**Kick-off: hand-loaded wafer dicing saw**

Laboratories and small chip makers need an automatic saw that cuts one taped 150 mm wafer at a time into dies, under deionised water. An operator loads and aligns it. We expect to build 150 a year, at a middle price.

**Work**
- Wafers are 0.675 mm thick on 0.125 mm tape. The steel film frame is 228 mm across, 212 mm over its flats and 1.2 mm thick.
- Blades are standard hub blades, 55.56 mm in diameter with a 19.05 mm bore.
- Cut at least four wafers an hour into 5 mm dies, feeding at 20 mm/s.
- Place cuts within 0.005 mm. Cut into the tape but never through it.
- Reach 35,000 rpm with 1 kW at the blade. Withstand 100 N in the plane of the blade if a die jams.
- Run two shifts a day, 20,000 hours between spindle overhauls.

**Place**
- Fit a bay 650 mm wide, 1,250 mm deep and 1,800 mm high, hoses and handles included.
- Weigh at most 600 kg and roll into place. Load wafers 750 to 1,000 mm above the floor.
- The room is at 20 to 25 °C. Water and silicon slurry must not reach drives or electrics.
- Supplies: 200 V three-phase at 15 A, air at 5.5 bar and 300 L/min, water at 2 to 4 bar. The exhaust hose fits 48.3 mm pipe.

**Safety**
- Nobody may reach a turning blade. It must stop within 5 seconds.
- The blade must not drop when power fails, and losing air at full speed must not damage the spindle.

We build precision machines in small series. There is no money for injection moulds or stamping dies, and our deburring tumbler takes only small sheets.

**Design reasoning**

**What the cut demands**

The blade must cross the whole wafer. At full depth it touches the work about 6 mm ahead of its centre, so X needs at least 82 mm each side of the wafer's middle. Y needs 150 mm of indexing, and theta a quarter turn plus alignment.

Depth is the tightest demand. I aim to leave 0.07 mm of the 0.125 mm tape, so chuck error, blade wear and Z error share a few hundredths.

**Splitting the axes at a wall**

One layout stacks X and Y under the wafer. A 228 mm frame plus 150 mm of indexing then needs 378 mm of wet chamber depth, with seals sliding in two directions. A gantry would put greased rails above the wafer.

I choose a T. The table carries the wafer along X inside the chamber. The spindle indexes along Y from behind a bulkhead, which stands 340 mm behind the chamber's front. Y runs along the spindle's own axis, so the housing slides lengthwise through the wall. The opening only has to allow for the 32.2 mm Z travel, and a shutter with a rubber wiper closes it.

X has 248 mm between buffers: 192 mm for cutting, the rest for measuring the blade, loading and margins. Two bellows cover its drive.

**A spindle that passes over the wafer**

A 28 mm shaft at 35,000 rpm has a speed factor near one million, where bearing grease is short-lived against 20,000 hours. I use air bearings with a 0.015 mm radial gap. Two journals stand 205 mm apart. The motor's rotor ends 135.5 mm behind the second's centre, so a third journal supports the shaft behind it.

The blade is 45.5 mm ahead of the front journal's centre. A 100 N load therefore puts 100 × 250.5/205 = 122 N on that journal, against an estimated capacity of 190 N.

The housing is 80 mm in diameter but the blade only 55.56 mm, so a round housing would hit the wafer. A flat 24 mm below the axis leaves 3.8 mm to the blade's edge, and about 3 mm over the wafer during a cut.

The blade hangs 275 mm ahead of the clamp. With I ≈ 1.05 million mm⁴ for the flatted tube, 100 N bends it by 100 × 275³/(3 × 193,000 × 1.05 million) = 0.003 mm.

**Placing and squaring the cuts**

Y's stepper moves a 5 mm screw 0.025 mm per full step, too coarse for the target. Its driver therefore divides the steps, and a 0.1 micron linear scale reads where the saddle stands. The upright swivels on one dowel between two opposed M5 screws, which square the spindle to X. One degree of screw gives (0.8/360)/100 = 0.02 mrad.

Theta has a 100:1 strain wave reducer, chosen over a worm for its freedom from backlash.

**Holding the wafer and finding the depth**

The chuck is a porous alumina plate, 136 mm across, bonded into stainless steel. At 70 kPa the vacuum presses with 0.0145 m² × 70,000 = 1,000 N. An ejector makes it from the air supply, without a pump to maintain.

The chuck's seat is ground in place while theta turns, which removes the errors stacked below it. The blade dips into a light beam beside the chuck to measure its wear. Clean water fills the sensor's slot during cutting, and air dries it before a reading.

**Keeping hands and water out**

Plain door switches would let a hand in while the blade runs down. The amber acrylic splash door and loading lid therefore have solenoid locks that need power to open, released only at standstill. If the axes stayed powered for loading and alignment, a hand could meet a moving table. Their drives therefore lie behind the same contactors as the spindle's, which close only with both bolts home. The controller stops the axes and drops these contactors before it unlocks a guard. The wafer is aligned behind shut guards, by camera and screen. Braking puts about 1.8 kJ into a resistor in 2.5 s.

If air fails, a 2 L receiver behind a check valve feeds the shaft. At 90 L/min, 2.5 s uses 3.75 L of free air, so pressure falls by 1.9 bar.

The operator needs the cutting-water flowmeters in view on the control head, which brings hoses among the electrics. A stainless box with a leak sensor encloses their joints.

**Making 150 a year**

Base, slides, upright and spindle holder are grey iron castings. Iron damps vibration, and 150 sets repay the patterns. Outer walls mostly have 1 degree of draft, and machined faces about 3 mm of stock.

The stand is welded from 40 mm tube on a 10 mm floor plate. Its four base pads are faced after welding, because welding moves them.

Panels are 1.5 mm steel, and the wet chamber is stainless 304. Both are laser cut and folded, so they need no dies. On sheets too large for the tumbler, the edges that a hand can meet are broken by 0.3 mm by hand, which costs labour. The pan's sill under the splash door and the bulkhead's hand hole are among them, since hands pass both.

Air bushes are turned bronze. They are bonded in, since a press fit would close the air gap.

**Bought parts**

Rails, ball screws, axis motors, drives, reducer, scale, bellows, locks, valves, microscope optics and blades are bought. Four castors carry 128 kg each on average on a flat floor. If one loses contact, the two on a diagonal can take up to about 257 kg each, 57 kg too much for castors rated at 200 kg. These are rated at 300 kg each, enough for half of the 600 kg allowed. At 513 kg that leaves 43 kg on each for a mass off centre, and at 600 kg nothing. The machine therefore still needs a flat way in, and the load on each wheel is to be weighed. The wheels are 32 mm wide and stand far enough in to swivel 6 mm clear of the panels' lower folds.

**Order of assembly**

1. Weld and face the stand; fit castors, feet and heavy electrics.
2. Bolt down the base; add the X and Y drives, theta unit, upright and Z slide.
3. Lower on the upper frame, then the welded chamber; wire the bed and table.
4. Slide in the bench-built spindle; fit bellows, table cover and chuck.
5. Square the blade mount; fit blade, nozzles and microscope.
6. Add covers, head, remaining wiring and hoses, and panels; test leaks and interlocks.

**Check against the brief**

- **Bay:** met for the machine itself. About 565 mm wide over the coiled air hose, 1,102 mm deep over shelf screws and rear fittings, 1,623 mm high. The exhaust and drain hoses must turn within the 148 mm left behind it, which is to be tested.
- **Mass:** estimated at 513 kg dry; to be weighed.
- **Rolling into place:** to be tested, on flat floors only. A step or hollow can put about 257 kg on each of two castors, which may carry 300 kg. Buyers are yet to be asked about steps on the way in; these may call for stronger castors.
- **Loading height:** met, 883 mm.
- **Wafer and blade sizes:** met. The blade passes at least 92 mm to each side, and Y travels 170 mm.
- **Output:** 62 cuts at about 11.2 s, plus 2 minutes' loading, give 4.4 wafers an hour. At four an hour, the cuts leave 206 s, which must also cover alignment and blade measurement. To be tested, with the time that Z and theta need to find home again once the guards are shut.
- **Cut position:** to be tested, also as the room warms from 20 to 25 °C. The scale lies 174 mm below the cut, so 0.03 mrad of pitch uses the whole 0.005 mm. Each degree of warming in the 293 mm of shaft ahead of its thrust disc adds about 0.003 mm. The controller must correct both: pitch from a map, and growth from where the camera sees a fresh cut.
- **Tape left whole:** to be tested. The chuck should run true within about 0.01 mm.
- **Speed and power:** rated 40,000 rpm; 0.36 N m at 35,000 rpm gives 1.3 kW. To be tested, with the first critical speed estimated at 47,000 rpm.
- **Jam load and 20,000 hours:** to be tested. The sensing carbons rub the shaft at 22 m/s, so their wear and change interval must be worked out first.
- **Reaching the blade, stopping in 5 s:** locks are fitted, but a fault analysis must still show that no false standstill signal can release them; the estimated 2.5 s stop is to be tested.
- **Blade drop:** holding is met; any slip before the brake bites is to be tested. About 28 kg on a 4 mm lead needs 0.18 N m; the spring brake holds 1 N m.
- **Air failure:** to be tested at full speed.
- **Water and slurry:** to be tested for leaks.
- **Supplies:** about 9 A and 205 L/min, plus 29 L/min briefly for sensor drying. To be tested. Whether 2 bar drives the 5.5 L/min of water through regulators, valves and hoses is still to be calculated. The exhaust spigot is 48.3 mm.
- **Tooling:** met, without injection moulds or stamping dies. The castings need patterns, and the porous plate and rotor magnets need simple pressing tools.
- **Price:** not costed; parts and labour are to be priced before release.

Two weak spots stay open. At the loading position the frame reaches about 50 mm under the splash curtain and must be slid in from the right. The curtain and the guard that clamps it should lift for loading, which isn't in the model yet. At the start of a stroke the blade clears the height sensor by only 0.9 mm. The stroke must start 8 mm later, still 92 mm from the wafer's middle, which gives 5.7 mm.

design.py (build123d, millimetres) builds the pieces and their assembly, and ends with product, the parts list, where each made piece names the folder of its shop programs. Its other words: bodies: what moves as one, the first standing still; joins: how the copies of a body hold; joints: a tree, each at 0 in the pose drawn; stops: copies that meet at the end of a range; couples: gears, screws, belts and cables; followers: pushed along until they touch; order: each copy with the way it comes from, and how far; show: about six seconds of the product at work; slings: cloth or cord fast to two bodies; yearly: how many are made in a year; spec: the ratings, loads, sizes and flows of such a product; drives: what moves each axis; tools: tool points with their payload; unit: two parts of one bought reducer or screw; harnesses: wires and cables with their ends, holds and runs, cut to length; tolerances: datums, sizes and fits that matter, by piece. Part 1 of 10:

FILE: design.py
import functools
import math
from typing import NamedTuple

from build123d import *


# Cabinet sheets and the base are dimensioned from the machine's datum: floor, centre plane and front face.
# The pieces of each axis have the origin of their module: TABLE, SADDLE or SPINDLE.
RIGHT, LEFT, REAR, FRONT, UP, DOWN = (1, 0, 0), (-1, 0, 0), (0, 1, 0), (0, -1, 0), (0, 0, 1), (0, 0, -1)
SIDES = (-1, 1)
CUT = Mode.SUBTRACT
DATUM = Location()
PRESS, SLIP, BOND = 0.03, 0.03, 0.04  # interference of the set gallery plugs, and play of spigots and of bonded seats
STOCK, DRAFT = 3, math.tan(math.radians(1))  # on the machined faces and on the walls of castings
G_EIGHTH, G_THREE_EIGHTHS = 9.73, 16.66  # major diameters of the pipe threads G1/8 and G3/8

# ---- Cabinet
HALF_W = 250
REAR_Y = 925
TOP_Z = 1455
SHEET, PLATE_T, THICK_SHEET = 1.5, 2, 3
EDGE_BREAK = 0.3  # on the cut edges that a hand can meet, of sheets too large for the tumbler
CORNER_RELIEF = 2 * SHEET + 0.5  # reaches just past the panels' bends
PANEL_DEPTH = 12
SKIRT_Z = 50  # lower edge of the panels
SEAM = (765, 768)  # gap between lower and upper panels
CAP_Z = 1416  # lower edge of the top cover
PANEL_TOP = CAP_Z - 2
HEAD_Y = 340
HEAD_Z = 1142
BOSS_D, BOSS_L = 12, PANEL_DEPTH - SHEET

# ---- Stand and upper frame
FRAME_X = HALF_W - PANEL_DEPTH
FRAME_Y = (HEAD_Y + PANEL_DEPTH, REAR_Y - PANEL_DEPTH)
FRAME_TOP = TOP_Z - SHEET
STAND_TUBE, STAND_WALL = 40, 3
UPPER_TUBE, UPPER_WALL = 30, 2
STAND_Y = (PANEL_DEPTH, 800)
FLOOR_Z = (100, 110)
STAND_TOP = 505
STAND_X = FRAME_X - STAND_TUBE / 2
STAND_POST_Y = (STAND_Y[0] + STAND_TUBE / 2, STAND_Y[1] - STAND_TUBE / 2)
STAND_RAIL_Z = (FLOOR_Z[1] + STAND_TUBE / 2, STAND_TOP - STAND_TUBE / 2)
PAN_RAIL_Z = (748, SEAM[1])
BEARER_Y = 300
UPPER_X = FRAME_X - UPPER_TUBE / 2
UPPER_POST_Y = (FRAME_Y[0] + UPPER_TUBE / 2, FRAME_Y[1] - UPPER_TUBE / 2)
HEAD_POST_Y = (430, 835)
LOFT_Z = 1140  # floor of the electrics behind the head
SILL_Z, SEAM_RAIL_Z = STAND_TOP + UPPER_TUBE / 2, PAN_RAIL_Z[0] + UPPER_TUBE / 2
LOFT_RAIL_Z, TOP_RAIL_Z = LOFT_Z - UPPER_TUBE / 2, FRAME_TOP - UPPER_TUBE / 2
CASTORS = [(-165, 75, 235), (165, 75, 300), (-165, 740, 90), (165, 740, 90)]  # x, y, heading of the wheel
CASTOR_HOLES = (51.5, 61.5)
WHEEL_D, WHEEL_W, WHEEL_TRAIL = 75, 32, 20
FEET = [(s * 170, y) for s in SIDES for y in (185, 630)]
FOOT_HEX_Z, FOOT_BALL, FOOT_BALL_Z, FOOT_NUT_H, FOOT_PAD = 35, 21, -21.5, 14.8, (78, 8)
HOOK_X, HOOK_REACH, HOOK_PIN_D, HOOK_LIFT = 150, 19, 6, 4

# ---- Front panel
POCKET_X, POCKET_FLANGE_X, POCKET_Z, POCKET_DEPTH = 184, 198, (245, 446), 20
POCKET_NOTCH_D, POCKET_HOLE_D, POCKET_HOLE = 84, 24, (80, 296)
FRONT_METER = (-167.5, 650)
LOCK_SCREW = (232.5, 543.5)
LATCH_Z = 726
LATCH_HOLE, LATCH_DETENT = (15, 26), 3.5
COIL_R, COIL_TURNS = 22, 11
COIL_SPINE = [(-279, -30, 615), (-286, -30, 565), (-282, -30, 512), (-252, -30, 470)]
HOSE_LEAD = [(-250, -30, 750), (-275, -30, 690), (-288, -34, 652), (-262, -34, 628)]
HOSE_TAIL = [(-228, -30, 486), (-195, -17, 464), (-174, -9, 450)]

# ---- Rear panels
REAR_STOP, REAR_LAMP, REAR_LATCH = (200, 1352), (200, 1297), (43, 1371)
BREAKER = (42, 1255)
BREAKER_BOSS_D, BREAKER_FOOT, BREAKER_FOOT_HOLES = 76, (76, 82), (60, 68)  # the handle's body stands on the breaker
BREAKER_WAY = BREAKER_BOSS_D + 2 * (HOOK_LIFT + 1)  # the panel lifts off its pins round it
FAN, FAN_PITCH = (-119, 1201), 105
FAN_TABS = Plane((42, 60, -28), RIGHT, REAR).location
GAUGE = (0, 1060)
VENT_X, VENT_Z, VENT_PITCH, VENT_SLOT = (-64, -176), (1341, 1382), 10, (36, 5)
DUCT, DUCT_D, DUCT_NOTCH = (-171, 1053), 48.3, 88  # 1 1/2 inch pipe
SPIGOT_WALL, SPACER_BAR = 4, (20, 60)
DRAIN, DRAIN_D, DRAIN_NOTCH = (-214, 432), 32, 78
DRAIN_ELBOW_Y, DRAIN_LEAN = 855, 30

# ---- Head panel
SCREEN, SCREEN_SIZE = (42, 1287), (212, 166)
ACCESS_Z, ACCESS_H, ACCESS_HOLES = 1168, 38, 194  # the cover under the screen
ACCESS_WAY = (170, 22)  # behind it, to the screen's leads
SCREEN_HOLES, SCREEN_T, WINDOW_LAP, TAPE_T = (224, 150), 8, 8, 0.5
FLAP_X, FLAP_Z = (-226, -118), (1320, 1371)
FLAP_PIVOT = (HEAD_Y + 5, FLAP_Z[0] + 5)
FLAP_PIN_D, FLAP_PIN_HOLE, FLAP_KNUCKLE, FLAP_T, FLAP_R = 2, 2.1, 12, 3, 4
BAY_X, FLAP_PIN_END = (FLAP_X[0] - 3, FLAP_X[1] + 3), 2
CLIP_GROOVE, CLIP_GROOVE_W, CLIP_D, CLIP_T = 1.5, 0.5, 4, 0.4  # retaining washer DIN 6799 1.5
FLAP_RING = 1.8  # cord of the two O-rings that are squeezed between flap and bay, and hold the flap by friction
HEAD_METER_X, HEAD_METER_Z = (-212.5, -189.5), 1236
METER, METER_PORTS, METER_STUB, METER_VALVE = (22, 108, 14), 86, 14, 41
METER_HOLES, METER_BORE, METER_AXIS, METER_TUBE = 56, 5, 8.5, (-30, 47)
BLANK, VACUUM_SWITCH = (-137, 1257), (-137, 1196.5)
CONTACT_AT, CONTACT_THREAD, CONTACT_BODY = (0, -18, 0), 5, (8, 14)  # on a meter's back, where the float passes 0.5 L/min
METER_BOX_X, METER_BOX_Y, METER_BOX_TOP, METER_BOX_LIP = (-230, -160), (HEAD_Y + 2 * SHEET, 414), 1312, (FRAME_Y[0] + 2, LOFT_Z + 25)
METER_BOX_FOOT, METER_BOX_WAY = 22, (380, 1228)
COLLAR_AT, COLLAR_D, COLLAR_WALL, COLLAR_Z = (-193, 395), 22, 1.5, (LOFT_Z - 5, LOFT_Z + 18)
LEAK_SENSOR, LEAK_SENSOR_SIZE = Pos(-172, 372, LOFT_Z + SHEET), (18, 26, 11)
CONTROL_X = 214
LAMP_Z, KEY_Z, SELECTOR_Z, KNOB_Z, STOP_Z = 1408, 1368, 1330, (1284, 1245), 1201
STOP_HOLE, KEY_BARREL, SELECTOR_STEM, KNOB_SHAFT = 22.3, 14, 12, 6
TOWER, TOWER_RING, TOWER_LENS, TOWER_CIRCLE = (-193, 404), 10, 32, 43
TOWER_TIERS = [TOP_Z + 32 + k * (TOWER_RING + TOWER_LENS) for k in range(4)]
SCREEN_SOCKET, BACKLIGHT_SOCKET, CARD_SOCKET, SWITCH_PORT = (0, -35, -9), (62, -35, -7), (30, 28, 22), (0, -6, -36)
CARD_DRIVE, CARD_HOLES = Pos(sum(FLAP_X) / 2, HEAD_Y + 40, FLAP_Z[0] - 4 + SHEET), 70

# ---- Chamber, shelf and covers
DECK_Z = 892
HOOD_Y, HOOD_TOP, HOOD_R = 22, 1141, 14
PILLAR_X, PARTITION_X = -197, 70
INNER_X = HALF_W - SHEET
PAN_FLOOR = SEAM[1] + SHEET
RIM_X, RIM_Y = 240, 14
CURB_X, CURB_L, CURB_HALF, CURB_TOP, GLIDE_D = 241, 380, 82, 797, 8
SHIELD_X, SHIELD_Y, SHIELD_RIM = 242, (72, 272), 12
PAN_DRAIN = (-176, 300)
SHELF_Y, SHELF_R, SHELF_SLOPE, SHELF_HEEL = -125, 8, 24, (-1, 771)
SHELF_CHIN_Z = SHELF_HEEL[1] + (SHELF_HEEL[0] - SHELF_Y) * math.tan(math.radians(SHELF_SLOPE))
SHELF_FLOOR_L = 112  # the underside is welded in behind the chin
SHELF_HOLE_X, SHELF_HOLE_Z = (173, 236), 861
SHELF_HINGE_X, SHELF_HINGE_L, SHELF_HINGE_D, SHELF_PIN_D, SHELF_PIVOT = 140, 26, 6, 4, (-3, 775.2)
KEYPAD_X, KEYPAD_Y = (-62, 221), (-116, -8)
PANE = 5
KNUCKLE = 3.5  # radius of the hinges' knuckles, and height of their pins
LEAF_T, LEAF_W, LEAF_HOLE = 1.5, 17, 11
HINGE_Y = 320
COVER_X, COVER_HINGE_X, COVER_HINGE_L = (-195, 69.5), (-163, 37), 40
COVER_PIVOT = (HINGE_Y, HOOD_TOP - PANE + KNUCKLE - LEAF_T)
COVER_GAP = KNUCKLE + 0.2
COVER_SEAL_W, COVER_SEAL_LIP = 20, 2
DOOR_PIVOT = (HOOD_Y + PANE + KNUCKLE, 1110)
DOOR_HANDLE, DOOR_HANDLE_PITCH = (-63, 954), 96
LID_X, LID_LEAF, LID_HINGE_L = (77, 246), (151, 154), 48
LID_HINGE_X, FOLD_HINGE_X = (116, 206), (104, 214)
LID_SEAT_T, LID_LAP = 5, 9  # the shut lid lies on its seats all round, with its fold hinges 7 over the chuck
LID_Z, LID_FRONT = DECK_Z + LID_SEAT_T, HINGE_Y - sum(LID_LEAF)
ARCH_Y, ARCH_TOP = (48, 290), 942  # the chuck's parts go in this way before the arch's guard is screwed on
ARCH_GUARD_Y, ARCH_GUARD_TOP, CURTAIN_GAP = (LID_FRONT + LID_LAP + 1, HEAD_Y - 3), 957, 4
ARCH_SCREWS = [(38, 950), (169, 950), (300, 950), (38, 910), (300, 910)]
LID_PIVOT = (HINGE_Y, LID_Z + PANE + KNUCKLE)
FOLD_PIVOT = (HINGE_Y - PANE - 2 * KNUCKLE, LID_PIVOT[1] + LID_LEAF[0])
LID_FACE_Y = FOLD_PIVOT[0] - KNUCKLE - PANE
LID_HANDLE, LID_HANDLE_PITCH = (162, 1014), 120
LID_CATCH, LID_STRIKE = (176, 1035), (30, 24, 1)
LOCK_BRACKET_X, LOCK_BRACKET_T = (-244, -209), 6  # behind the hood's pillar
LOCK_X, LOCK_Y, LOCK_Z = (-230, -190), (HOOD_Y + SHEET + LOCK_BRACKET_T, HOOD_Y + SHEET + LOCK_BRACKET_T + 30), (900, 990)
BOLT_AT, BOLT_D, BOLT_L, BOLT_STROKE = (LOCK_X[1], 35, 945), 6, 30, 10
KEEPER_X, KEEPER_HOLES = (-185, -173), 26
LID_SWITCH, LID_SWITCH_SIZE, LID_SWITCH_HOLES, LID_SWITCH_HEAD = (132, 870), (50, 40, 13), (22, -15), (29, 31)  # under the pan's rim, at the shut lid's front edge
LID_BOLT_AT, LID_BOLT_D = (LID_SWITCH[0] + LID_SWITCH_SIZE[0] / 2, 24.5, 885.5), 5
ACTUATOR_X, ACTUATOR_FOOT, ACTUATOR_EYE, ACTUATOR_HOLES = 162, (36, 13), (6, 11), 24
UNIONS, UNION_THREAD, UNION_MOUTH, UNION_TAIL = [(-150, 860), (-112, 915), (-190, 860)], 10, (-16, 0, 12), (0, 0, -10)  # blade water, shower and lens air
CAMERA_GLAND, LOCK_GLAND, CAMERA_GLAND_THREAD = (-125, 1097), (-184, 1097), 12
CONDUIT_X, CONDUIT_D, CONDUIT_BORE, CONDUIT_R = (-120, sum(KEYPAD_X) / 2), 21.3, 18, 28  # dry ways from the shelf through the pan's corner

# ---- Base and axes
BASE_Z, PLINTH_TOP, PAD_W = 525, 575, 30
MOUNTS = [(s * 178, y) for s in SIDES for y in (BEARER_Y, STAND_POST_Y[1])]
BASE_CELLS_Y = (445, 589, 733)  # cored cells between the ribs under the Y bed
CHUCK_X, CHUCK_Y, CHUCK_TOP = 130, 160, 883
BLADE_X, BLADE_D, BLADE_BORE = -20, 55.56, 19.05  # standard hub blade
CUT_RANGE, OVERRUN, LIMIT_LEADS = 192, 1, (5, 2, 1)  # the limit sensors of X, Y and Z switch so far ahead of their buffers
X_TRAVEL, Y_TRAVEL, Z_TRAVEL, THETA_RANGE = 248, 170, 32.2, 320
SPINDLE_Z = CHUCK_TOP + 58  # the Z travel leaves 2 for smaller and worn blades
SADDLE_Y = 595
X_BED_Z, Y_BED_Z = 630, 700
X_RAIL_MID, Z_RAIL_MID = CHUCK_X - X_TRAVEL / 2, 960
X_RAIL_GAUGE, Y_RAIL_GAUGE, Z_RAIL_GAUGE = 150, 200, 212
X_CARRIAGE_PITCH, Y_CARRIAGE_PITCH, Z_CARRIAGE_Z = 90, 160, (915, 1030)
RAIL_PITCH = 60
SCREW_DROP, SUPPORT_HEIGHT = 40, 25  # ball screw's axis under its slide, and over its pads
MOTOR_GAP = 87  # from a ball screw's shoulder to its motor's flange
MOTOR_WALL = 14
X_SHOULDER, Y_SHOULDER, Z_SHOULDER = -79, 717, 912
X_NUT, Y_NUT, Z_NUT = 262.5, 105, 20  # seat of each nut, from the shoulder
Z_SCREW = (55, 600)
SERVO_HOLES, STEPPER_HOLES, STEPPER_PILOT = 49.5, 47.14, 38.1  # 60 mm servo flange and NEMA 23
BUFFER_D, BUFFER_H = 25, 40  # they meet the cast slides, clear of the carriages' end caps
THETA_RATIO = 100
RAIL_SHOULDER = 3  # height of the edge that each axis's first rail lies against
X_BED, Y_BED = ((-246, 246), (CHUCK_Y - 100, CHUCK_Y + 100)), ((-152, 152), (356, 822))
X_MOTOR_FACE, Y_MOTOR_FACE = X_SHOULDER - MOTOR_GAP, Y_SHOULDER + MOTOR_GAP
SERVO_PILOT, Z_SUPPORT_PILOT, EYE_SEAT = 50, 34, 30
SPACER_BORE, SPACER_WINDOW = 52, ((-12, 12), (-80, -42), 6)  # the spacer centres the Z motor on the flange of the screw's support
BASE_EYES = [(s * 178, y, PLINTH_TOP) for s in SIDES for y in (340, 740)]
FLAG_W, FLAG_DROP, FLAG_HOLES, FLAG_SETTING = 10, 47, (31, 39), 2
SENSOR_DROP, SENSOR_HOLES, HOME_STEP = 55, 19, 10  # sensors' seat under the flag's, and home from the first limit
SCALE_X, SCALE_Y, SCALE_HOLES, READER_HOLES, READER_OFFSET, SCALE_T = 137.6, -16, 335, 40, 23.1, 18
READER_FOOT, READER_RELIEF = (SCALE_X + READER_OFFSET - 8, SCALE_X + READER_OFFSET + 8), 2
CABLE_ARM_X, CABLE_WAY_Y, CABLE_ARM_TOP = (4, 34), 315, 746
SADDLE_TIE = (164, 30, 903)
DECK_WAY, PLINTH_WAY, DECK_WALL = (-45, 322), (185, 470), 32  # cast ways for the cables


class Guide(NamedTuple):
    """A profile rail and its carriage."""
    length: float
    rail_w: float
    rail_h: float
    screw: float
    sink: float
    height: float
    gap: float
    width: float
    over_caps: float
    block: float
    holes: tuple
    deep: float


X_GUIDE = Guide(410, 15, 15, 4, 5.3, 28, 4.3, 34, 61.4, 39.4, (26, 26), 5)
Y_GUIDE = Guide(440, 20, 17.5, 5, 8.5, 30, 4.6, 44, 77.5, 50.5, (36, 32), 6)
Z_GUIDE = X_GUIDE._replace(length=220)


class BallScrew(NamedTuple):
    d: float
    lead: float
    thread: float
    journal: float
    drive_end: float
    free_end: float
    nut_d: float
    nut_l: float
    flange_d: float
    flats: float
    circle: float
    screw: float


X_BALL = BallScrew(16, 10, 310, 12, 10, 10, 28, 50, 48, 40, 38, 5)
Y_BALL = X_BALL._replace(lead=5, thread=240)
Z_BALL = BallScrew(12, 4, 85, 10, 8, 0, 24, 40, 40, 30, 32, 4)

TABLE_Z = (X_BED_Z + X_GUIDE.height, 680)
SADDLE_Z = (Y_BED_Z + Y_GUIDE.height, 755)
TABLE_L, SADDLE_L, Z_PLATE_W, Z_PLATE_Z, Z_EAR = 172, 224, 254, (-80, 120), (28, 12)
UPRIGHT_FACE, UPRIGHT_TOP, UPRIGHT_FOOT, UPRIGHT_LEG_X, WEB_TOP = 593, 1100, 14, 113, 1068
Z_PLATE_Y = (UPRIGHT_FACE - Z_GUIDE.height - 20, UPRIGHT_FACE - Z_GUIDE.height)
Z_SHELF_TOP = Z_SHOULDER + 19
UPRIGHT_WEB, UPRIGHT_PARTING = (45, 60), 52
UPRIGHT_EYES = [(s * UPRIGHT_LEG_X, 42, UPRIGHT_TOP) for s in SIDES]
DOWEL_D, DOWEL_L, DOWEL_SEAT, DOWEL_SLIP = 6, 24, 5.99, 6.02  # tight in one piece and sliding in the other
UPRIGHT_DOWELS = [(0, 16, SADDLE_Z[1])]  # the upright swivels on it by 4 mrad each way, within its screws' holes
SQUARING_X, SQUARING_BLOCK, SQUARING_GAP, SQUARING_HOLES, SQUARING_Z = 100, (32, 14, 13), 4, 20, 8
SADDLE_DOWELS = [((Y_GUIDE.width + DOWEL_D - Y_RAIL_GAUGE) / 2, s * Y_CARRIAGE_PITCH / 2, SADDLE_Z[0]) for s in SIDES]  # the first rail's carriages lie against them

# ---- Theta unit and chuck, as heights over the floor
THETA_MOTOR_Z, REDUCER_Z, POST_TOP, CAP_TOP, COVER_TOP, SHAFT_TOP = 728, 780, 812, 826, 840, 852
REDUCER_IN, REDUCER_OUT = REDUCER_Z - 35.5, REDUCER_Z + 20
REDUCER_CIRCLE, OUTPUT_CIRCLE, INPUT_CIRCLE, THETA_MOTOR_SHAFT, MOTOR_FLAT = 74, 40, 25.5, 6.35, 0.55
POST_D, POST_BORE, THETA_SHAFT_D, NECK_D, SHAFT_RECESS = 104, 86, 32, 50, 25
POST_PORTS = (18, 6)  # for the motor's lead, and for the key to the hub's set screw
POST_CIRCLE, POST_SPACER_D, POST_SPACER_T = 120, 14, 2
GALLERY_Z, O_RING_Z, GALLERY_SEAL_W = 820, (815, 825), 2.65
VACUUM_PORT, VACUUM_WAY, VACUUM_BORE = (14, 48, GALLERY_Z), 4, 5
HOME_FLAT, HOME_SPOT, HOME_SPOT_D, HOME_Z = 26.5, 51, 12, REDUCER_OUT + 3  # seats of theta's flag and of its sensor's nut
SHAFT_SEAL, REGISTER = 7, 4  # bore of the two O-rings round the vacuum way, and the theta shaft's depth in the chuck base
CAP_SEAL = 79  # bore of the O-ring under the table's cover, outside its screws
SUCTION_RINGS = (40, 80, 120)  # vacuum grooves under the porous plate
COVER_SIZE = (130, 220)
BELLOWS_Z, BELLOWS_FOLD, BELLOWS_FOLDS = (775, 825), 20, 10
EAVE, EAVE_Z, DRIP_GROOVE = 11, COVER_TOP - 3, (8, 2, 1)  # the cover's eaves over the bellows' flanges; place, width and depth of the groove under each
STRIP_W, STRIP_T = 10, 4
BELLOWS_SCREW_Y, BELLOWS_SCREW_Z = (-100, -50, 0, 50, 100), (CAP_TOP + EAVE_Z) / 2
BELLOWS_ENDS = [(-CURB_X, CHUCK_X - COVER_SIZE[0] / 2), (CHUCK_X + COVER_SIZE[0] / 2, CURB_X)]
HOLDER_SEAT, HOLDER_BORE, CHUCK_SEAT, RECESS_FLOOR, BOSS_GAP = 857, 116, 870, 862, 0.1
CHUCK_D, CHUCK_FLAT_D, POROUS_D, POROUS_T, CHUCK_BOSS_D = 176, 160, 136, 4, 84
CLAMP_M, CLAMP_L, CLAMP_Z, CLAMP_SEAT_D, CLAMP_PILOT, CLAMP_OFFSET = 5, 16, 865.5, 5, 2, 0.3  # three cone points pull the chuck body onto its seat
FRAME_SEAT, FRAME_PIN_HOLE = CHUCK_TOP - 3, 2.97
FRAME_PINS = [(-60.4, 93), (63.5, 93)]  # notches of a 150 mm film frame
FRAME_MAGNET, MAGNET_POCKET = (6, 3), (6.1, 3.2)  # they hold the steel film frame down
BEAM = (-116, 74, CHUCK_TOP - 0.3)  # the blade is lowered into this light beam, outside the cutting range, to find its wear
FORK, FORK_GAP, FORK_TOP, FORK_HOLES, FORK_LEAD = (12, 26, 36), (4, 10), CHUCK_TOP + 1, (16, -20), (6, 9, -34)
FORK_BRACKET_W, FORK_WAY, FORK_FOOT_HOLES, FORK_GLAND_THREAD = 36, (-52, BEAM[1]), 26, 8
EARTH_BRUSH_AT, EARTH_BRUSH_THREAD, EARTH_BRUSH_HEAD = (-40, 45), 8, 5
WELL_TOP, JET_BLOCK, JET_BLOCK_FOOT = CHUCK_TOP - 1.5, (8, 24), 860  # bracket and jet block close the ends of the fork's slot up to here
JET_PIPE_D, JET_PIPE_WALL, JET_PIPE_SEAT, JET_PIPE_BEND, JET_PIPE_REACH, JET_PIPE_Z, JET_PIPE_GRIP = 2.5, 0.5, 2.6, 6, 67, 853, 6
JET_PIPE_X, JET_PIPE_PITCH, FORK_JET_PITCH, FORK_JET_D, JET_THREAD, JET_FITTING_L = BEAM[0] + (FORK[0] + JET_BLOCK[0]) / 2, 4, 2.6, 0.8, 5, 15


class Jet(NamedTuple):
    """turn: the way that its pipe runs to the table's cover; side and z: where it enters the fork's slot."""
    turn: float
    side: int
    z: float


FORK_JETS = {"Rinse": Jet(-6, -1, 875.5), "Blow": Jet(0, 1, 878)}  # 0.35 L/min of clean water while the saw cuts, and air before it measures
JET_PIPES = [Pos(JET_PIPE_X, BEAM[1] + jet.side * JET_PIPE_PITCH / 2) * Rot(0, 0, jet.turn) for jet in FORK_JETS.values()]
JET_PIPE_WAY = [(JET_PIPE_REACH, 0, COVER_TOP - JET_PIPE_GRIP), (JET_PIPE_REACH, 0, JET_PIPE_Z), (0, 0, JET_PIPE_Z), (0, 0, JET_BLOCK_FOOT + JET_PIPE_GRIP)]
JET_PORTS = [(pipe * Pos(JET_PIPE_REACH, 0, CAP_TOP)).position for pipe in JET_PIPES]

# ---- Spindle, from the blade's plane rearward
# Air at 5.5 bar, 90 L/min: end cap, gallery, cross holes, the grooves round bushes and thrust rings, orifices, gaps; out at the nose, and through the motor to the silencer.
# Water, 1.5 L/min: end cap, gallery, round both bushes and the motor's jacket, second gallery, end cap.
# Three journals, the last behind the motor, put the shaft's first critical speed at 47,000 rpm.
# The first two stand 205 apart and bear about 190 N each, or a tilting moment of 39 N m; the motor's rotor runs 0.5 clear of its stator.
SPINDLE_D, SPINDLE_FLAT = 80, 24
HOUSING_Y, FLAT_END, CAP_END = (20, 400), 272, 442
JOURNAL_D, SHAFT_ROOM, BUSH_D, BUSH_L, AIR_GAP = 28, 34, 40, 70, 0.015
BUSH_ROWS, BUSH_AIR, BUSH_WATER, BUSH_SEALS = (8, 42), (6.5, 43.5), (53, 63), (49, 67)  # from a bush's outer end
TAIL_JOURNAL_D, TAIL_BUSH_D, TAIL_BUSH_L, TAIL_ROWS, TAIL_AIR = 20, 27, 22, (6, 16), (4.5, 17.5)
TAIL_FEED_D, TAIL_FEED_Y, TAIL_FEED_L, CAP_PLAY = 3, 409, 25, 0.1
CAP_DOWEL_D, CAP_DOWEL_L, CAP_DOWEL_SEAT, CAP_DOWEL_ANGLES = 4, 16, 3.99, (60, 210)  # tight in both housing and end cap
ORIFICES, ORIFICE_L, JOURNAL_ORIFICE, JOURNAL_FEED, THRUST_ORIFICE, THRUST_FEED, THRUST_VENT = 8, 2, 0.4, 1.5, 0.8, 2, 2.5
MOTOR_BORE, THRUST_Y, MOTOR_Y = 62, (276, 289, 297, 310), (326, 386)
BUSH_Y = (HOUSING_Y[0] + 0.5, THRUST_Y[0] - 0.5)
THRUST_T, DISC_D, THRUST_FEED_CIRCLE, THRUST_SCREW_CIRCLE, THRUST_SEALS = THRUST_Y[1] - THRUST_Y[0], 44, 37, 53, (2.5, 10.5)
JACKET_END, JACKET_WATER, JACKET_SEALS, JACKET_SCREW_Y = HOUSING_Y[1] - 3.2, (327, 384), (319, 388), 393
SEAL_CORD, SEAL_DEPTH, SEAL_W = 1.5, 1.15, 2
STATOR_D, ROTOR_D, MAGNET_D, ROTOR_COLLAR_D, TAIL_D = 56, 26, 24, 22, 12
STATOR_SLOTS, SLOT_CIRCLE, SLOT_D, END_TURNS, SLOT_CUFF = 6, 37, 8, 10, 1
GALLERY_R, GALLERY_D, CROSS_D, PORT_R, PORT_SEAL_D = 35.5, 4, 3.3, 31, 6.4
PLUG_D, PLUG_L, PLUG_SINK = 5, 5.5, 0.2
RELIEF_W, RELIEF_DEPTH, RELIEF_RAMP = 3.6, 0.3, 1  # the O-rings pass each cross hole in such a groove, clear of its edge
BUSH_WATER_Y = (BUSH_Y[0] + sum(BUSH_WATER) / 2, BUSH_Y[1] - sum(BUSH_WATER) / 2)
GALLERIES = {  # angle from +x toward +z, and places of the cross holes
    "air": (-20, (BUSH_Y[0] + sum(BUSH_AIR) / 2, BUSH_Y[1] - sum(BUSH_AIR) / 2, sum(THRUST_Y[:2]) / 2, sum(THRUST_Y[2:]) / 2)),
    "water in": (20, (*BUSH_WATER_Y, JACKET_WATER[0] + 8)),
    "water out": (180, (*BUSH_WATER_Y, JACKET_WATER[1] - 8)),
}
RELIEF_Y = sorted({JACKET_SCREW_Y, *(y for _, places in GALLERIES.values() for y in places)})
VENT_Y, BRUSH_Y, BRUSH_SEAT, BRUSH_ROOM = 190, 430, 31, 22
CABLE_GLAND, SILENCER, EXHAUST_WAY, EXHAUST_D = (-17.5, CAP_END, 14), (-12, CAP_END, -7), (-16.5, HOUSING_Y[1], -9.5), 6
NOSE = [(6, -4), (8, 12)]  # radius and place of the taper's ends
NUT_THREAD, NUT_Y, SPANNER_HOLE = 18, (-13, -5), 2.5
MOUNT_FLATS, MOUNT_FLATS_Y = 22, (6, NOSE[1][1])
WEDGE_WASHER = (5.4, 9, 1.8)  # bore, diameter and thickness of the pair that locks the mount's screw
HOLDER_Y, HOLDER_SLIT = (275, Z_PLATE_Y[0] - CHUCK_Y), 2
LOCATING_Y, LOCATING_L = HOLDER_Y[0] + 5, 10  # this pin, home in its notch, sets the blade's plane and keeps the housing's flat level
HOLDER_DOWELS = [(60, HOLDER_Y[1], 50), (-22, HOLDER_Y[1], -44)]
SCOPE_X, ARM_Z, ARM_D, ARM_WALL, ARM_Y = 60, 65, 25, 4, (18, HOLDER_Y[0] + 65)
ARM_LEAD_IN = (0.4, 1.5)
SCOPE_W, SCOPE_Z, OBJECTIVE_Z, HOOD_THREAD, PURGE_Z = 34, (-5, ARM_Z + 20), 10, 28, 6.5
OBJECTIVE_L, FOCUS, LENS_HOOD_L = 27, 49, 17  # the focus, under the objective's shoulder, lies 11 below the blade's edge
LIGHT_WAY, SPLITTER_D, LAMP_THREAD = 14, 16, 8
LAMP_L, LAMP_LEAD_Y, LAMP_LEAD_HOLE, CAMERA_L, LAMP_OUTLET = 24, 54, 8, 45, (0, 16, 30)
SWIVEL_D, SWIVEL_L, SWIVEL_HEAD, SWIVEL_GROOVE, SET_SCREW_L = 22, 9, (32, 10), (4, 0.5), 8
CAMERA_Z = SCOPE_Z[1] + SWIVEL_HEAD[1]
RMS_THREAD, C_MOUNT, GLAND_THREAD, BRUSH_THREAD, SENSOR_THREAD = 20.32, 25.4, 16, 12, 5
FINE_PITCH = {SENSOR_THREAD: 0.5, G_EIGHTH: 0.907, G_THREE_EIGHTHS: 1.337, BRUSH_THREAD: 1, GLAND_THREAD: 1.5, NUT_THREAD: 1, RMS_THREAD: 0.706, C_MOUNT: 0.794, HOOD_THREAD: 1}
GUARD_X, GUARD_Y, GUARD_Z, GUARD_R = (-66, 40), (-14, HOUSING_Y[0] - 8, HOUSING_Y[0]), (-23, 8, 44), 32
NOZZLE_X, NOZZLE_Y, NOZZLE_D, NOZZLE_WALL, NOZZLE_SEAT = -52, (-9.5, 7), 4, 0.8, 4.1
NOZZLE_TOP, NOZZLE_DROP, NOZZLE_L, NOZZLE_BEND, JETS_X, JET_D, JET_DIP = -2.5, 22, 64, 10, (-6, 0, 6), 1, 30
WATER_THREAD, WATER_WAY, SHOWER_WAY, NOZZLE_SEAL_D = 6, 5, 3, 8.5
SHOWER, SHOWER_PORT_Z, SHOWER_L, SHOWER_TURN = (35, 0, 18), 35, (33, 11), 70
SHUTTER_X, SHUTTER_Z, SHUTTER_T, SHUTTER_PLAY, SHUTTER_FLOAT = (-58, 82), (-80, 120), 5, 1, 1.5
SHUTTER_FACE, GUIDE_T = HEAD_Y - CHUCK_Y - 0.2 - SHUTTER_T, 11
WIPER_Z, WIPER_GRIP, WIPER_LIP = (-45, 95), 0.3, 3
WIPER_SCREWS = [(x, z) for x in (-42, 66) for z in (-36, 36, 88)]
SHUTTER_WAY = ((-0.2, 8), (-SHUTTER_T - 2 * SHEET - 0.4, 0), [s * ((SHUTTER_Z[1] - SHUTTER_Z[0] + Z_TRAVEL) / 2 + SHUTTER_PLAY) for s in SIDES], 3)

# ---- Origins of the modules
TABLE = Pos(CHUCK_X, CHUCK_Y, 0)
SADDLE = Pos(0, SADDLE_Y, 0)
SPINDLE = Pos(BLADE_X, CHUCK_Y, SPINDLE_Z)
HEIGHT_SENSOR = TABLE * Pos(*BEAM[:2], FORK_TOP)
HEIGHT_GLAND = TABLE * Plane((*FORK_WAY, CAP_TOP), RIGHT, DOWN).location
EARTH_BRUSH = TABLE * Plane((*EARTH_BRUSH_AT, CAP_TOP), RIGHT, DOWN).location
X_DRIVE = Plane((X_SHOULDER, CHUCK_Y, TABLE_Z[0] - SCREW_DROP), REAR, RIGHT).location
Y_DRIVE = Plane((0, Y_SHOULDER, SADDLE_Z[0] - SCREW_DROP), RIGHT, FRONT).location
Z_DRIVE = Plane((*Z_SCREW, Z_SHOULDER), RIGHT, DOWN).location
UNDER_SHELF = Pos(0, *SHELF_HEEL) * Rot(180 - SHELF_SLOPE, 0, 0)
AIR_OUTLET_AT = (-195, 37)
AIR_OUTLET = UNDER_SHELF * Pos(*AIR_OUTLET_AT, 0)
AIR_GUN = Pos(-168, -9, POCKET_Z[0] + SHEET)
GUN_L = 175


def facing_front(x, z, y=HEAD_Y):
    return Plane((x, y, z), RIGHT, FRONT).location


def facing_rear(x, z, y=REAR_Y):
    return Plane((x, y, z), LEFT, REAR).location


def about(middle, size):
    return middle - size / 2, middle + size / 2


def grid(a, b, z=0):
    """The corners of a rectangle of holes; a pitch of 0 gives one row."""
    return [(u, v, z) for u in sorted({-a / 2, a / 2}) for v in sorted({-b / 2, b / 2})]


def ring(d, count, z=0, start=45):
    turns = [math.radians(start + 360 * k / count) for k in range(count)]
    return [(d / 2 * math.cos(t), d / 2 * math.sin(t), z) for t in turns]


def polar(r, angle, y=0):
    """A point about the spindle's axis."""
    return r * math.cos(math.radians(angle)), y, r * math.sin(math.radians(angle))


def sensor_row(flag, lead, home, far):
    """Limit, home and far limit under a flag that travels along its own x."""
    way, edge = math.copysign(1, home - far), FLAG_W / 2 - lead
    return [flag * Pos(x, 0, -SENSOR_DROP) for x in (home + way * edge, home + way * (edge - HOME_STEP), far - way * edge)]


def rail_holes(guide, z):
    count = int((guide.length - 14) // RAIL_PITCH) + 1
    return [((k - (count - 1) / 2) * RAIL_PITCH, 0, z) for k in range(count)]


def point(place, x=0, y=0, z=0):
    return [round(v, 3) for v in (place * Pos(x, y, z)).position]


# ---- Electric and fluid units on their plates
DRIVE_PLATE_Y, POWER_PLATE_Y, FLUID_PLATE_Y = 250, 800, STAND_Y[1] + BOSS_L + PLATE_T
EAR = 3  # thickness of the units' mounting ears
HOSE_BORE = {4: 2.5, 6: 4, 8: 5, 10: 6.5}
FITTING_L, DRIVE_Z, DRIVE_PLATE_TOP = 14, 285, 380
STAY_T, STAY_SCREW, STRAP_X, STRAP_Z, STRAP_BOSS_L = 4, (186, 370), (188, UPPER_X), 1368, HEAD_POST_Y[1] - UPPER_TUBE / 2 - POWER_PLATE_Y + PLATE_T  # they hold the plates' upper corners
FILTER_X, FILTER_Y = 102, 835
FILTER_BODY, FILTER_SPACER, FILTER_AXIS, FILTER_BOWLS, BOWL_D = 40, 8, 36, (62, 72), 38
FILTER_W, FILTER_HOSES = 2 * FILTER_BODY + FILTER_SPACER, {"Inlet": 10, "Outlet": 8}
FILTER_ELBOW_THREAD, FILTER_ELBOW_MOUTH = 8, (26, 0, 14)
COIL_WAY = facing_rear(-70, 1280, POWER_PLATE_Y)  # amid the four contactors
CONTACTOR_PITCH, PROTECTORS, PROTECTOR_PITCH, TERMINALS = (50, 110), facing_rear(-160, 1300, POWER_PLATE_Y), 38, facing_rear(145, 1255, POWER_PLATE_Y)
HAT_W, HAT_CROWN, HAT_H, HAT_T = 35, 27, 7.5, 1  # top-hat rail EN 60715, 35 x 7.5
HAT_LENGTHS, HAT_HOLES = (100, 76), 50


class Port(NamedTuple):
    """Where a line meets a unit. size: the pitch of its terminals, or the diameter of its hose or lead."""
    at: tuple
    out: tuple
    by: str
    size: float
    poles: int = 1
    row: tuple = RIGHT


class Unit(NamedTuple):
    """A bought unit; one without holes clips onto a top-hat rail."""
    size: tuple
    holes: tuple
    places: list
    ports: dict


def clamps(x, y, z, poles, pitch, row=RIGHT):
    return Port((x, y, z), REAR if y > 0 else FRONT, "ferrule", pitch, poles, row)


def header(y, z, poles, pitch=5.08):
    return Port((0, y, z), REAR if y > 0 else FRONT, f"pluggable {pitch} {poles}", pitch, poles, UP)


def push_in(face, out, d):
    return Port(tuple(Vector(face) + Vector(out) * FITTING_L), out, "fitting", d)


def upright_flow(*spots):
    """On the fluid plate, with the unit's x upward and its ears to the sides."""
    return [facing_rear(x, z, FLUID_PLATE_Y) * Rot(0, 0, 90) for x, z in spots]


UNITS = {
    "Main breaker": Unit((76, 130, 70), (25, 118), [facing_rear(*BREAKER, POWER_PLATE_Y)], {"line": clamps(0, 54, 35, 3, 25), "load": clamps(0, -54, 35, 3, 25)}),
    "Contactor": Unit((45, 65, 80), (), [COIL_WAY * Pos(column * CONTACTOR_PITCH[0] / 2, row * CONTACTOR_PITCH[1] / 2, 0) * Rot(0, 0, 90 + 90 * row) for column, row in ((-1, -1), (-1, 1), (1, 1), (1, -1))],
                      {"inner": clamps(0, 32.5, 44, 3, 13), "outer": clamps(0, -32.5, 44, 3, 13), "coil": clamps(0, 32.5, 22, 4, 9)}),
    "Circuit protector": Unit((35, 65, 65), (), [PROTECTORS * Pos(spot) for spot in grid(PROTECTOR_PITCH, 0)], {"line": clamps(0, 32.5, 32, 2, 17.5), "load": clamps(0, -32.5, 32, 2, 17.5)}),
    "Terminal block": Unit((90, 42, 32), (), [TERMINALS],
                           {f"{group} {side}": clamps(x, y, 16, 4, 11) for group, x in (("supply", -22), ("secondary", 22)) for side, y in (("in", -21), ("out", 21))}),
    "Spindle inverter": Unit((105, 143, 158), (93, 131), [Pos(-135, 650, LOFT_Z)],
                             {"supply": clamps(20, 60.5, 75, 4, 8), "motor": Port((20, -40, 158), UP, "ferrule", 8, 4), "control": Port((20, 35, 158), UP, "pluggable 3.81 6", 3.81, 6), "brake": clamps(20, -60.5, 75, 2, 8)}),
    "Brake resistor": Unit((40, 120, 25), (0, 110), [Pos(-145, 525, LOFT_Z) * Rot(0, 0, 90)], {"leads": Port((0, -50, 16), FRONT, "lead", 6)}),
    "Servo drive": Unit((40, 168, 170), (0, 156), [facing_front(-160, DRIVE_Z, DRIVE_PLATE_Y)],
                        {"supply": header(73, 75, 3), "motor": header(73, 110, 4), "encoder": header(73, 145, 4, 3.81), "control": header(-73, 85, 8, 3.81)}),
    "Stepper driver": Unit((35, 130, 100), (0, 120), [facing_front(x, DRIVE_Z, DRIVE_PLATE_Y) for x in (-100, -45, 10)],
                           {"supply": header(-55, 85, 2), "motor": header(55, 65, 4), "control": header(-55, 52, 4, 3.81), "brake": header(55, 88, 4, 3.81)}),
    "Power supply": Unit((50, 179, 100), (0, 169), [facing_front(x, DRIVE_Z, DRIVE_PLATE_Y) for x in (80, 150)], {"in": clamps(0, 79.5, 65, 3, 9.5, UP), "out": clamps(0, -79.5, 65, 2, 9.5, UP)}),
    "Air filter set": Unit((FILTER_W, 90, 60), (0, 70), [facing_rear(FILTER_X, 662, FILTER_Y)], {}),
    "Air receiver": Unit((110, 146, 260), (60, 130), [Pos(-20, 670, FLOOR_Z[1])], {name: push_in((0, s * 14, 260), UP, 6) for s, name in zip(SIDES, ("in", "out"))}),
    "Air manifold": Unit((20, 90, 24), (0, 80), upright_flow((50, 430)),
                         {"valves": push_in((-10, 24, 14), LEFT, 6), **{name: push_in((10, 16 * k - 24, 14), RIGHT, d) for k, (name, d) in enumerate((("gun", 6), ("gauge", 4), ("spindle", 6), ("in", 8)))}}),
    "Air valve block": Unit((60, 80, 55), (0, 70), upright_flow((62, 310)), {"in": push_in((30, 22, 14), RIGHT, 6), "purge": push_in((30, -22, 30), RIGHT, 4), "suck": push_in((-30, 22, 14), LEFT, 6),
                                                                           "blow": push_in((30, -22, 14), RIGHT, 4), "release": push_in((-30, 0, 14), LEFT, 4), "coils": Port((30, 0, 45), RIGHT, "lead", 4.8)}),
    "Vacuum ejector": Unit((30, 80, 50), (0, 70), upright_flow((62, 165)),
                           {"exhaust": push_in((-15, 0, 30), LEFT, 8), **{name: push_in((15, 14 * k - 21, 30), RIGHT, d) for k, (name, d) in enumerate((("chuck", 4), ("switch", 4), ("release", 4), ("in", 6)))}}),
    "Water tee": Unit((30, 52, 54), (0, 42), upright_flow((-88, 200)), {"in": push_in((-15, 0, 42), LEFT, 10), "blade": push_in((-15, -7, 14), LEFT, 6), "shower": push_in((-15, 7, 14), LEFT, 6)}),
    "Water regulator": Unit((44, 64, 100), (0, 54), upright_flow(*((x, 210) for x in (140, -148, -28))), {"in": push_in((-22, 0, 14), LEFT, 6), "out": push_in((22, 0, 14), RIGHT, 6)}),
    "Water valve": Unit((50, 64, 85), (0, 54), upright_flow(*((x, 345) for x in (146, -140, -36))), {"in": push_in((-25, 0, 24), LEFT, 6), "out": push_in((25, 0, 24), RIGHT, 6), "coil": Port((19, 0, 65), RIGHT, "lead", 4.2)}),
    "Flow switch": Unit((50, 48, 36), (0, 38), upright_flow((-22, 460)), {"in": push_in((25, 0, 14), RIGHT, 6), "out": push_in((-25, 0, 14), LEFT, 6), "contact": Port((0, -14, 28), FRONT, "lead", 3.3)}),
}
TRANSFORMER, TRANSFORMER_HOLES = Pos(0, 480, FLOOR_Z[1]), (180, 150)
WINDINGS = {"primary": clamps(25, 20, 222, 3, 11), "secondary": clamps(85, 20, 222, 4, 11)}
EARTH_BARS, EARTH_BAR_T, EARTH_PITCH, EARTH_ROWS, EARTH_HOLES = [facing_rear(145, 1335, POWER_PLATE_Y), Pos(-160, 845, LOFT_Z)], 5, 12, 11, 68

PRESSURE_PORT, PRESSURE_SWITCH_H = ((FILTER_BODY + FILTER_SPACER) / 2, 30, FILTER_AXIS), 42
FILTER_PORTS = [Plane((s * FILTER_W / 2, 0, FILTER_AXIS), FRONT, (s, 0, 0)).location for s in SIDES]
RINSE_TEE = UNITS["Water valve"].places[2] * Plane(UNITS["Water valve"].ports["out"].at, UP, RIGHT).location  # plugged into the shower valve's outlet
RINSE_TEE_D, RINSE_TEE_H = 13, 18
RINSE_TEE_PORTS = {"shower": push_in((4, 0, 10), RIGHT, 6), "rinse": push_in((0, 5, 10), REAR, 4)}

# ---- Ways and holds of cables and hoses
BAR = (20, 3)
BAR_X, RISER_X = (-100, 170), (-70, 190)  # hoses on the left, mains on the right
BAR_Z, RISER_Z, STUB_L = STAND_TOP - STAND_TUBE - BAR[1], (STAND_TOP, LOFT_RAIL_Z + 5), 70
RISER_Y, STUB_Y = FRAME_Y[1] - UPPER_TUBE - BAR[1], BEARER_Y + STAND_TUBE / 2 + BAR[1]
LOFT_WAYS = [(150, 852), (42, 852), (-52, 560), (150, 584), (-125, 440), (-50, 438)]
WIDE_GROMMET, NARROW_GROMMET = (30, 40, 44.5, 2.2), (12, 16, 19.5, 2)  # bore, hole, and the flanges' diameter and thickness
SADDLE_SEAT = 6.5
CORD_CLAMP, CORD_EYE, CORD_D = facing_rear(171, 170, FLUID_PLATE_Y), (-13, 0, 6), 9.6
ALONG_Y, CEILING = Rot(0, 0, 90), Pos(0, 0, LOFT_Z - THICK_SHEET) * Rot(180, 0, 90)
SADDLES = {
    "deck": Pos(40, CABLE_WAY_Y, TABLE_Z[1] - SENSOR_DROP),
    "deck right": Pos(80, 299, TABLE_Z[1] - SENSOR_DROP),
    "deck left": Pos(-115, 318, TABLE_Z[1] - SENSOR_DROP),
    "Y bed": Pos(-138, 410, Y_BED_Z) * ALONG_Y,
    "ceiling rear": Pos(-105, 750, 0) * CEILING,
    "ceiling left": Pos(-105, 560, 0) * CEILING,
    "ceiling hoses": Pos(-15, 605, 0) * CEILING,
    "ceiling cables": Pos(-52, 640, 0) * CEILING,
    "ceiling right": Pos(165, 470, 0) * CEILING,
    "loft right": Pos(188, 560, LOFT_Z) * ALONG_Y,
    "loft left": Pos(-22, 505, LOFT_Z) * ALONG_Y,
    "loft rear": Pos(-45, 870, LOFT_Z),
    "over breaker": facing_rear(60, 1368, POWER_PLATE_Y),
    "beside breaker": facing_rear(-7, 1338, POWER_PLATE_Y) * ALONG_Y,
    "fluids upper": facing_rear(9, 290, FLUID_PLATE_Y) * ALONG_Y,
    "fluids lower": facing_rear(9, 135, FLUID_PLATE_Y) * ALONG_Y,
    "theta post": TABLE * facing_rear(0, REDUCER_Z - 20, POST_D / 2) * ALONG_Y,
}
MOUNT_W, MOUNT_SEAT = 28, 5
TIE_MOUNTS = {  # the tube or sheet, and the place on it
    **{f"loop {k}": ("Upper side rail-2", Plane((FRAME_X - UPPER_TUBE, y, SEAM_RAIL_Z), REAR, LEFT)) for k, y in enumerate((625, 550), 1)},
    **{f"under {k}": ("Upper side rail-2", Plane((UPPER_X, y, PAN_RAIL_Z[0]), REAR, DOWN)) for k, y in enumerate((770, 670, 570), 1)},
    "rear": ("Upper cross rail-2", Plane((120, FRAME_Y[1] - UPPER_TUBE, SEAM_RAIL_Z), RIGHT, FRONT)),
    **{f"post {k}": ("Upper post-2", Plane((UPPER_X, FRAME_Y[0] + UPPER_TUBE, z), UP, REAR)) for k, z in enumerate((840, 940, 1040), 1)},
    **{f"pan {k}": ("Pan-1", Plane((212, y, SEAM[1]), REAR, DOWN)) for k, y in enumerate((110, 260), 1)},
    "hood": ("Hood pillar-1", Plane((-226, 190, HOOD_TOP - SHEET), REAR, DOWN)),
    "lens": ("Loft plate-1", Plane((-155, 480, LOFT_Z - THICK_SHEET), REAR, DOWN)),
}

# ---- Circuit boards, linked by a CAN bus
BOARD_T, BOARD_R, BOARD_HOLE, BOARD_MARGIN = 1.6, 3, 3.2, 6
STANDOFF_M, STANDOFF_PITCH, STANDOFF_L, STANDOFF_STUD, STANDOFF_AF, STANDOFF_DEPTH = 3, 0.5, 10, 6, 5.5, 6
LINK = "+24V_HEAD GND CANH CANL TOUCH READY"
STEP_LINES = "{0}_STEP+ {0}_STEP- {0}_DIR+ {0}_DIR-"
TRAVEL_LINES = "+24V_SENS {0}_NEAR GND +24V_SENS {0}_HOME GND +24V_SENS {0}_FAR GND"
SCALE_LINES = "+5V GND SCALE_CLK+ SCALE_CLK- SCALE_DATA+ SCALE_DATA-"
USB_LINES = "VBUS USB_D- USB_D+ GND"


class Plug(NamedTuple):
    """A connector on a board: its middle, the way that its plug comes out, and its nets from pin 1 on."""
    at: tuple
    out: tuple
    nets: str
    family: str = "XH"


class Board(NamedTuple):
    size: tuple
    place: Location
    plugs: dict

    def holes(self, z=0):
        return grid(*(side - 2 * BOARD_MARGIN for side in self.size), z)


BOARDS = {
    "Axis board": Board((180, 120), facing_rear(-40, 265, DRIVE_PLATE_Y + PLATE_T + STANDOFF_L), {
        "J1": Plug((-70, -60), FRONT, "+24V_IN GND", "VH"),
        "J2": Plug((-67, 60), REAR, LINK),
        "J3": Plug((64, -60), FRONT, STEP_LINES.format("X") + " +24V_SENS X_ON X_ALARM X_DONE"),
        "J4": Plug((36, -60), FRONT, STEP_LINES.format("T")),
        "J5": Plug((5, -60), FRONT, STEP_LINES.format("Y")),
        "J6": Plug((-30, -60), FRONT, STEP_LINES.format("Z")),
        "J7": Plug((63, 60), REAR, TRAVEL_LINES.format("X")),
        "J8": Plug((34, 60), REAR, TRAVEL_LINES.format("Y")),
        "J9": Plug((-8, 60), REAR, TRAVEL_LINES.format("Z")),
        "J10": Plug((13, 60), REAR, "+24V_SENS T_HOME GND"),
        "J11": Plug((-34.25, 60), REAR, SCALE_LINES + " GND"),  # pin 7 takes the cable's screen; with seven poles it can't be swapped with the 24 V link in J2
        "J12": Plug((-50, 60), REAR, "+24V_COIL BRAKE"),
        "J13": Plug((90, 0), RIGHT, "+24V_COIL BLADE_WATER +24V_COIL SHOWER +24V_COIL COOLING +24V_COIL SUCK RELEASE PURGE +24V_SENS AIR_OK +24V_SENS FLOW_OK"),
        "J14": Plug((-90, 14), LEFT, " ".join(f"{line}{k}" for line in ("ROW", "COL") for k in range(1, 8))),
        "J15": Plug((90, 29), RIGHT, "+24V_SENS BLADE_EDGE GND"),
    }),
    "Panel board": Board((160, 100), Pos(70, 680, LOFT_Z + STANDOFF_L), {
        "J1": Plug((54, -42), UP, LINK),
        "J2": Plug((4, -42), UP, "+24V_CPU GND CANH CANL"),
        "J3": Plug((72, -14), UP, "+24V KEY_ON KEY_START +24V SELECT +24V POWER_LAMP +3V3 LIGHT GND +3V3 BRIGHT GND"),
        "J4": Plug((72, 22), UP, "+24V STOP_A1 +24V STOP_B1"),
        "J5": Plug((50, 42), UP, "STOP_A1 STOP_A STOP_B1 STOP_B +24V GND"),
        "J6": Plug((-20, 42), UP, "STOP_A K1 STOP_B K2 COVER K3 LID K4 +24V DROPPED"),
        "J7": Plug((-72, 27), UP, "RS485_A RS485_B GND COVER INV_READY +24V"),
        "J8": Plug((-52, -42), UP, "BRUSH_A BRUSH_B"),
        "J9": Plug((-22, -42), UP, "+24V COVER +24V UNLOCK +24V LID +24V UNLOCK"),
        "J10": Plug((-72, 2), UP, "+24V GREEN AMBER RED"),
        "J11": Plug((-72, -22), UP, "+24V VACUUM_OK GND"),
        "J12": Plug((17, 42), UP, "+24V BLADE_FLOW +24V SHOWER_FLOW +24V DRY GND"),
    }),
    "Processor board": Board((160, 100), Pos(70, 490, LOFT_Z + STANDOFF_L), {
        "J1": Plug((50, 42), UP, "+24V_CPU GND CANH CANL"),
        "J2": Plug((-28, -40), UP, "GND LCD_CLK GND HSYNC VSYNC GND R0 R1 R2 R3 R4 G0 G1 G2 G3 G4 B0 B1 B2 B3 B4 GND LCD_DE GND +3V3 +3V3", "IDC"),
        "J3": Plug((40, -42), UP, "+12V GND DIM"),
        "J4": Plug((5.25, 42), UP, USB_LINES + " GND"),  # pin 5 takes the cable's screen; with five poles it can't be swapped with the 24 V link in J1
        "J5": Plug((-72, 10), UP, "+12V GND VIDEO GND +5V SPOT"),
    }),
}

# ---- Places of the pieces that repeat
SIDE_BOSSES = {
    "Lower side screw": [(STAND_POST_Y[0], STAND_RAIL_Z[0]), (STAND_POST_Y[1], STAND_RAIL_Z[0]), (STAND_POST_Y[0], 720), (UPPER_POST_Y[1], 720)],
    "Upper side screw": [*((y, 800) for y in UPPER_POST_Y), *((y, 1382) for y in HEAD_POST_Y)],
}
HOOKS = [facing_front(s * HOOK_X, FLOOR_Z[1] + STAND_TUBE, 0) for s in SIDES] + [facing_rear(s * HOOK_X, z + UPPER_TUBE / 2) for z in (SILL_Z, SEAM_RAIL_Z) for s in SIDES]
STOP_BUTTONS = [facing_front(CONTROL_X, STOP_Z, HEAD_Y - 2), facing_rear(*REAR_STOP)]
LAMPS = [facing_front(CONTROL_X, LAMP_Z), facing_rear(*REAR_LAMP)]
KEY_PLACE, SELECTOR_PLACE, *KNOBS = [facing_front(CONTROL_X, z) for z in (KEY_Z, SELECTOR_Z, *KNOB_Z)]
BEHIND = Pos(0, 0, -SHEET)
LID_SWITCH_FOOT = facing_rear(LID_SWITCH[0], LID_SWITCH[1] + LID_SWITCH_HOLES[1], SHEET)
LID_ACTUATOR = facing_rear(ACTUATOR_X, FOLD_PIVOT[1] - LID_LEAF[1] + LID_BOLT_AT[1] - LID_FRONT, LID_FACE_Y + PANE)
X_REACH = (TABLE_L + BUFFER_D) / 2 - DRAFT * (TABLE_Z[1] + STOCK - X_BED_Z - BUFFER_H)
Y_REACH = (SADDLE_L + BUFFER_D + Y_TRAVEL) / 2 - DRAFT * (SADDLE_Z[1] + STOCK - Y_BED_Z - BUFFER_H)
Z_REACH = BUFFER_D / 2 - DRAFT * (UPRIGHT_FACE - BUFFER_H - Z_PLATE_Y[0] + STOCK)
SHUTTER_MID = SPINDLE_Z + (sum(SHUTTER_Z) - Z_TRAVEL) / 2
DRAIN_ELBOW = Pos(DRAIN[0], DRAIN_ELBOW_Y, DRAIN[1]) * Rot(0, DRAIN_LEAN, 0)
DUCT_HOSE_Y = (350, 885)
FRAME_MAGNETS = ring(198, 4, FRAME_SEAT - MAGNET_POCKET[1], 0)
CLAMP_WAYS = [Plane((0, 0, CLAMP_Z), UP, way).location for way in ring(2, 3, 0, 30)]
CAP_DOWELS = [polar(GALLERY_R, angle, HOUSING_Y[1]) for angle in CAP_DOWEL_ANGLES]
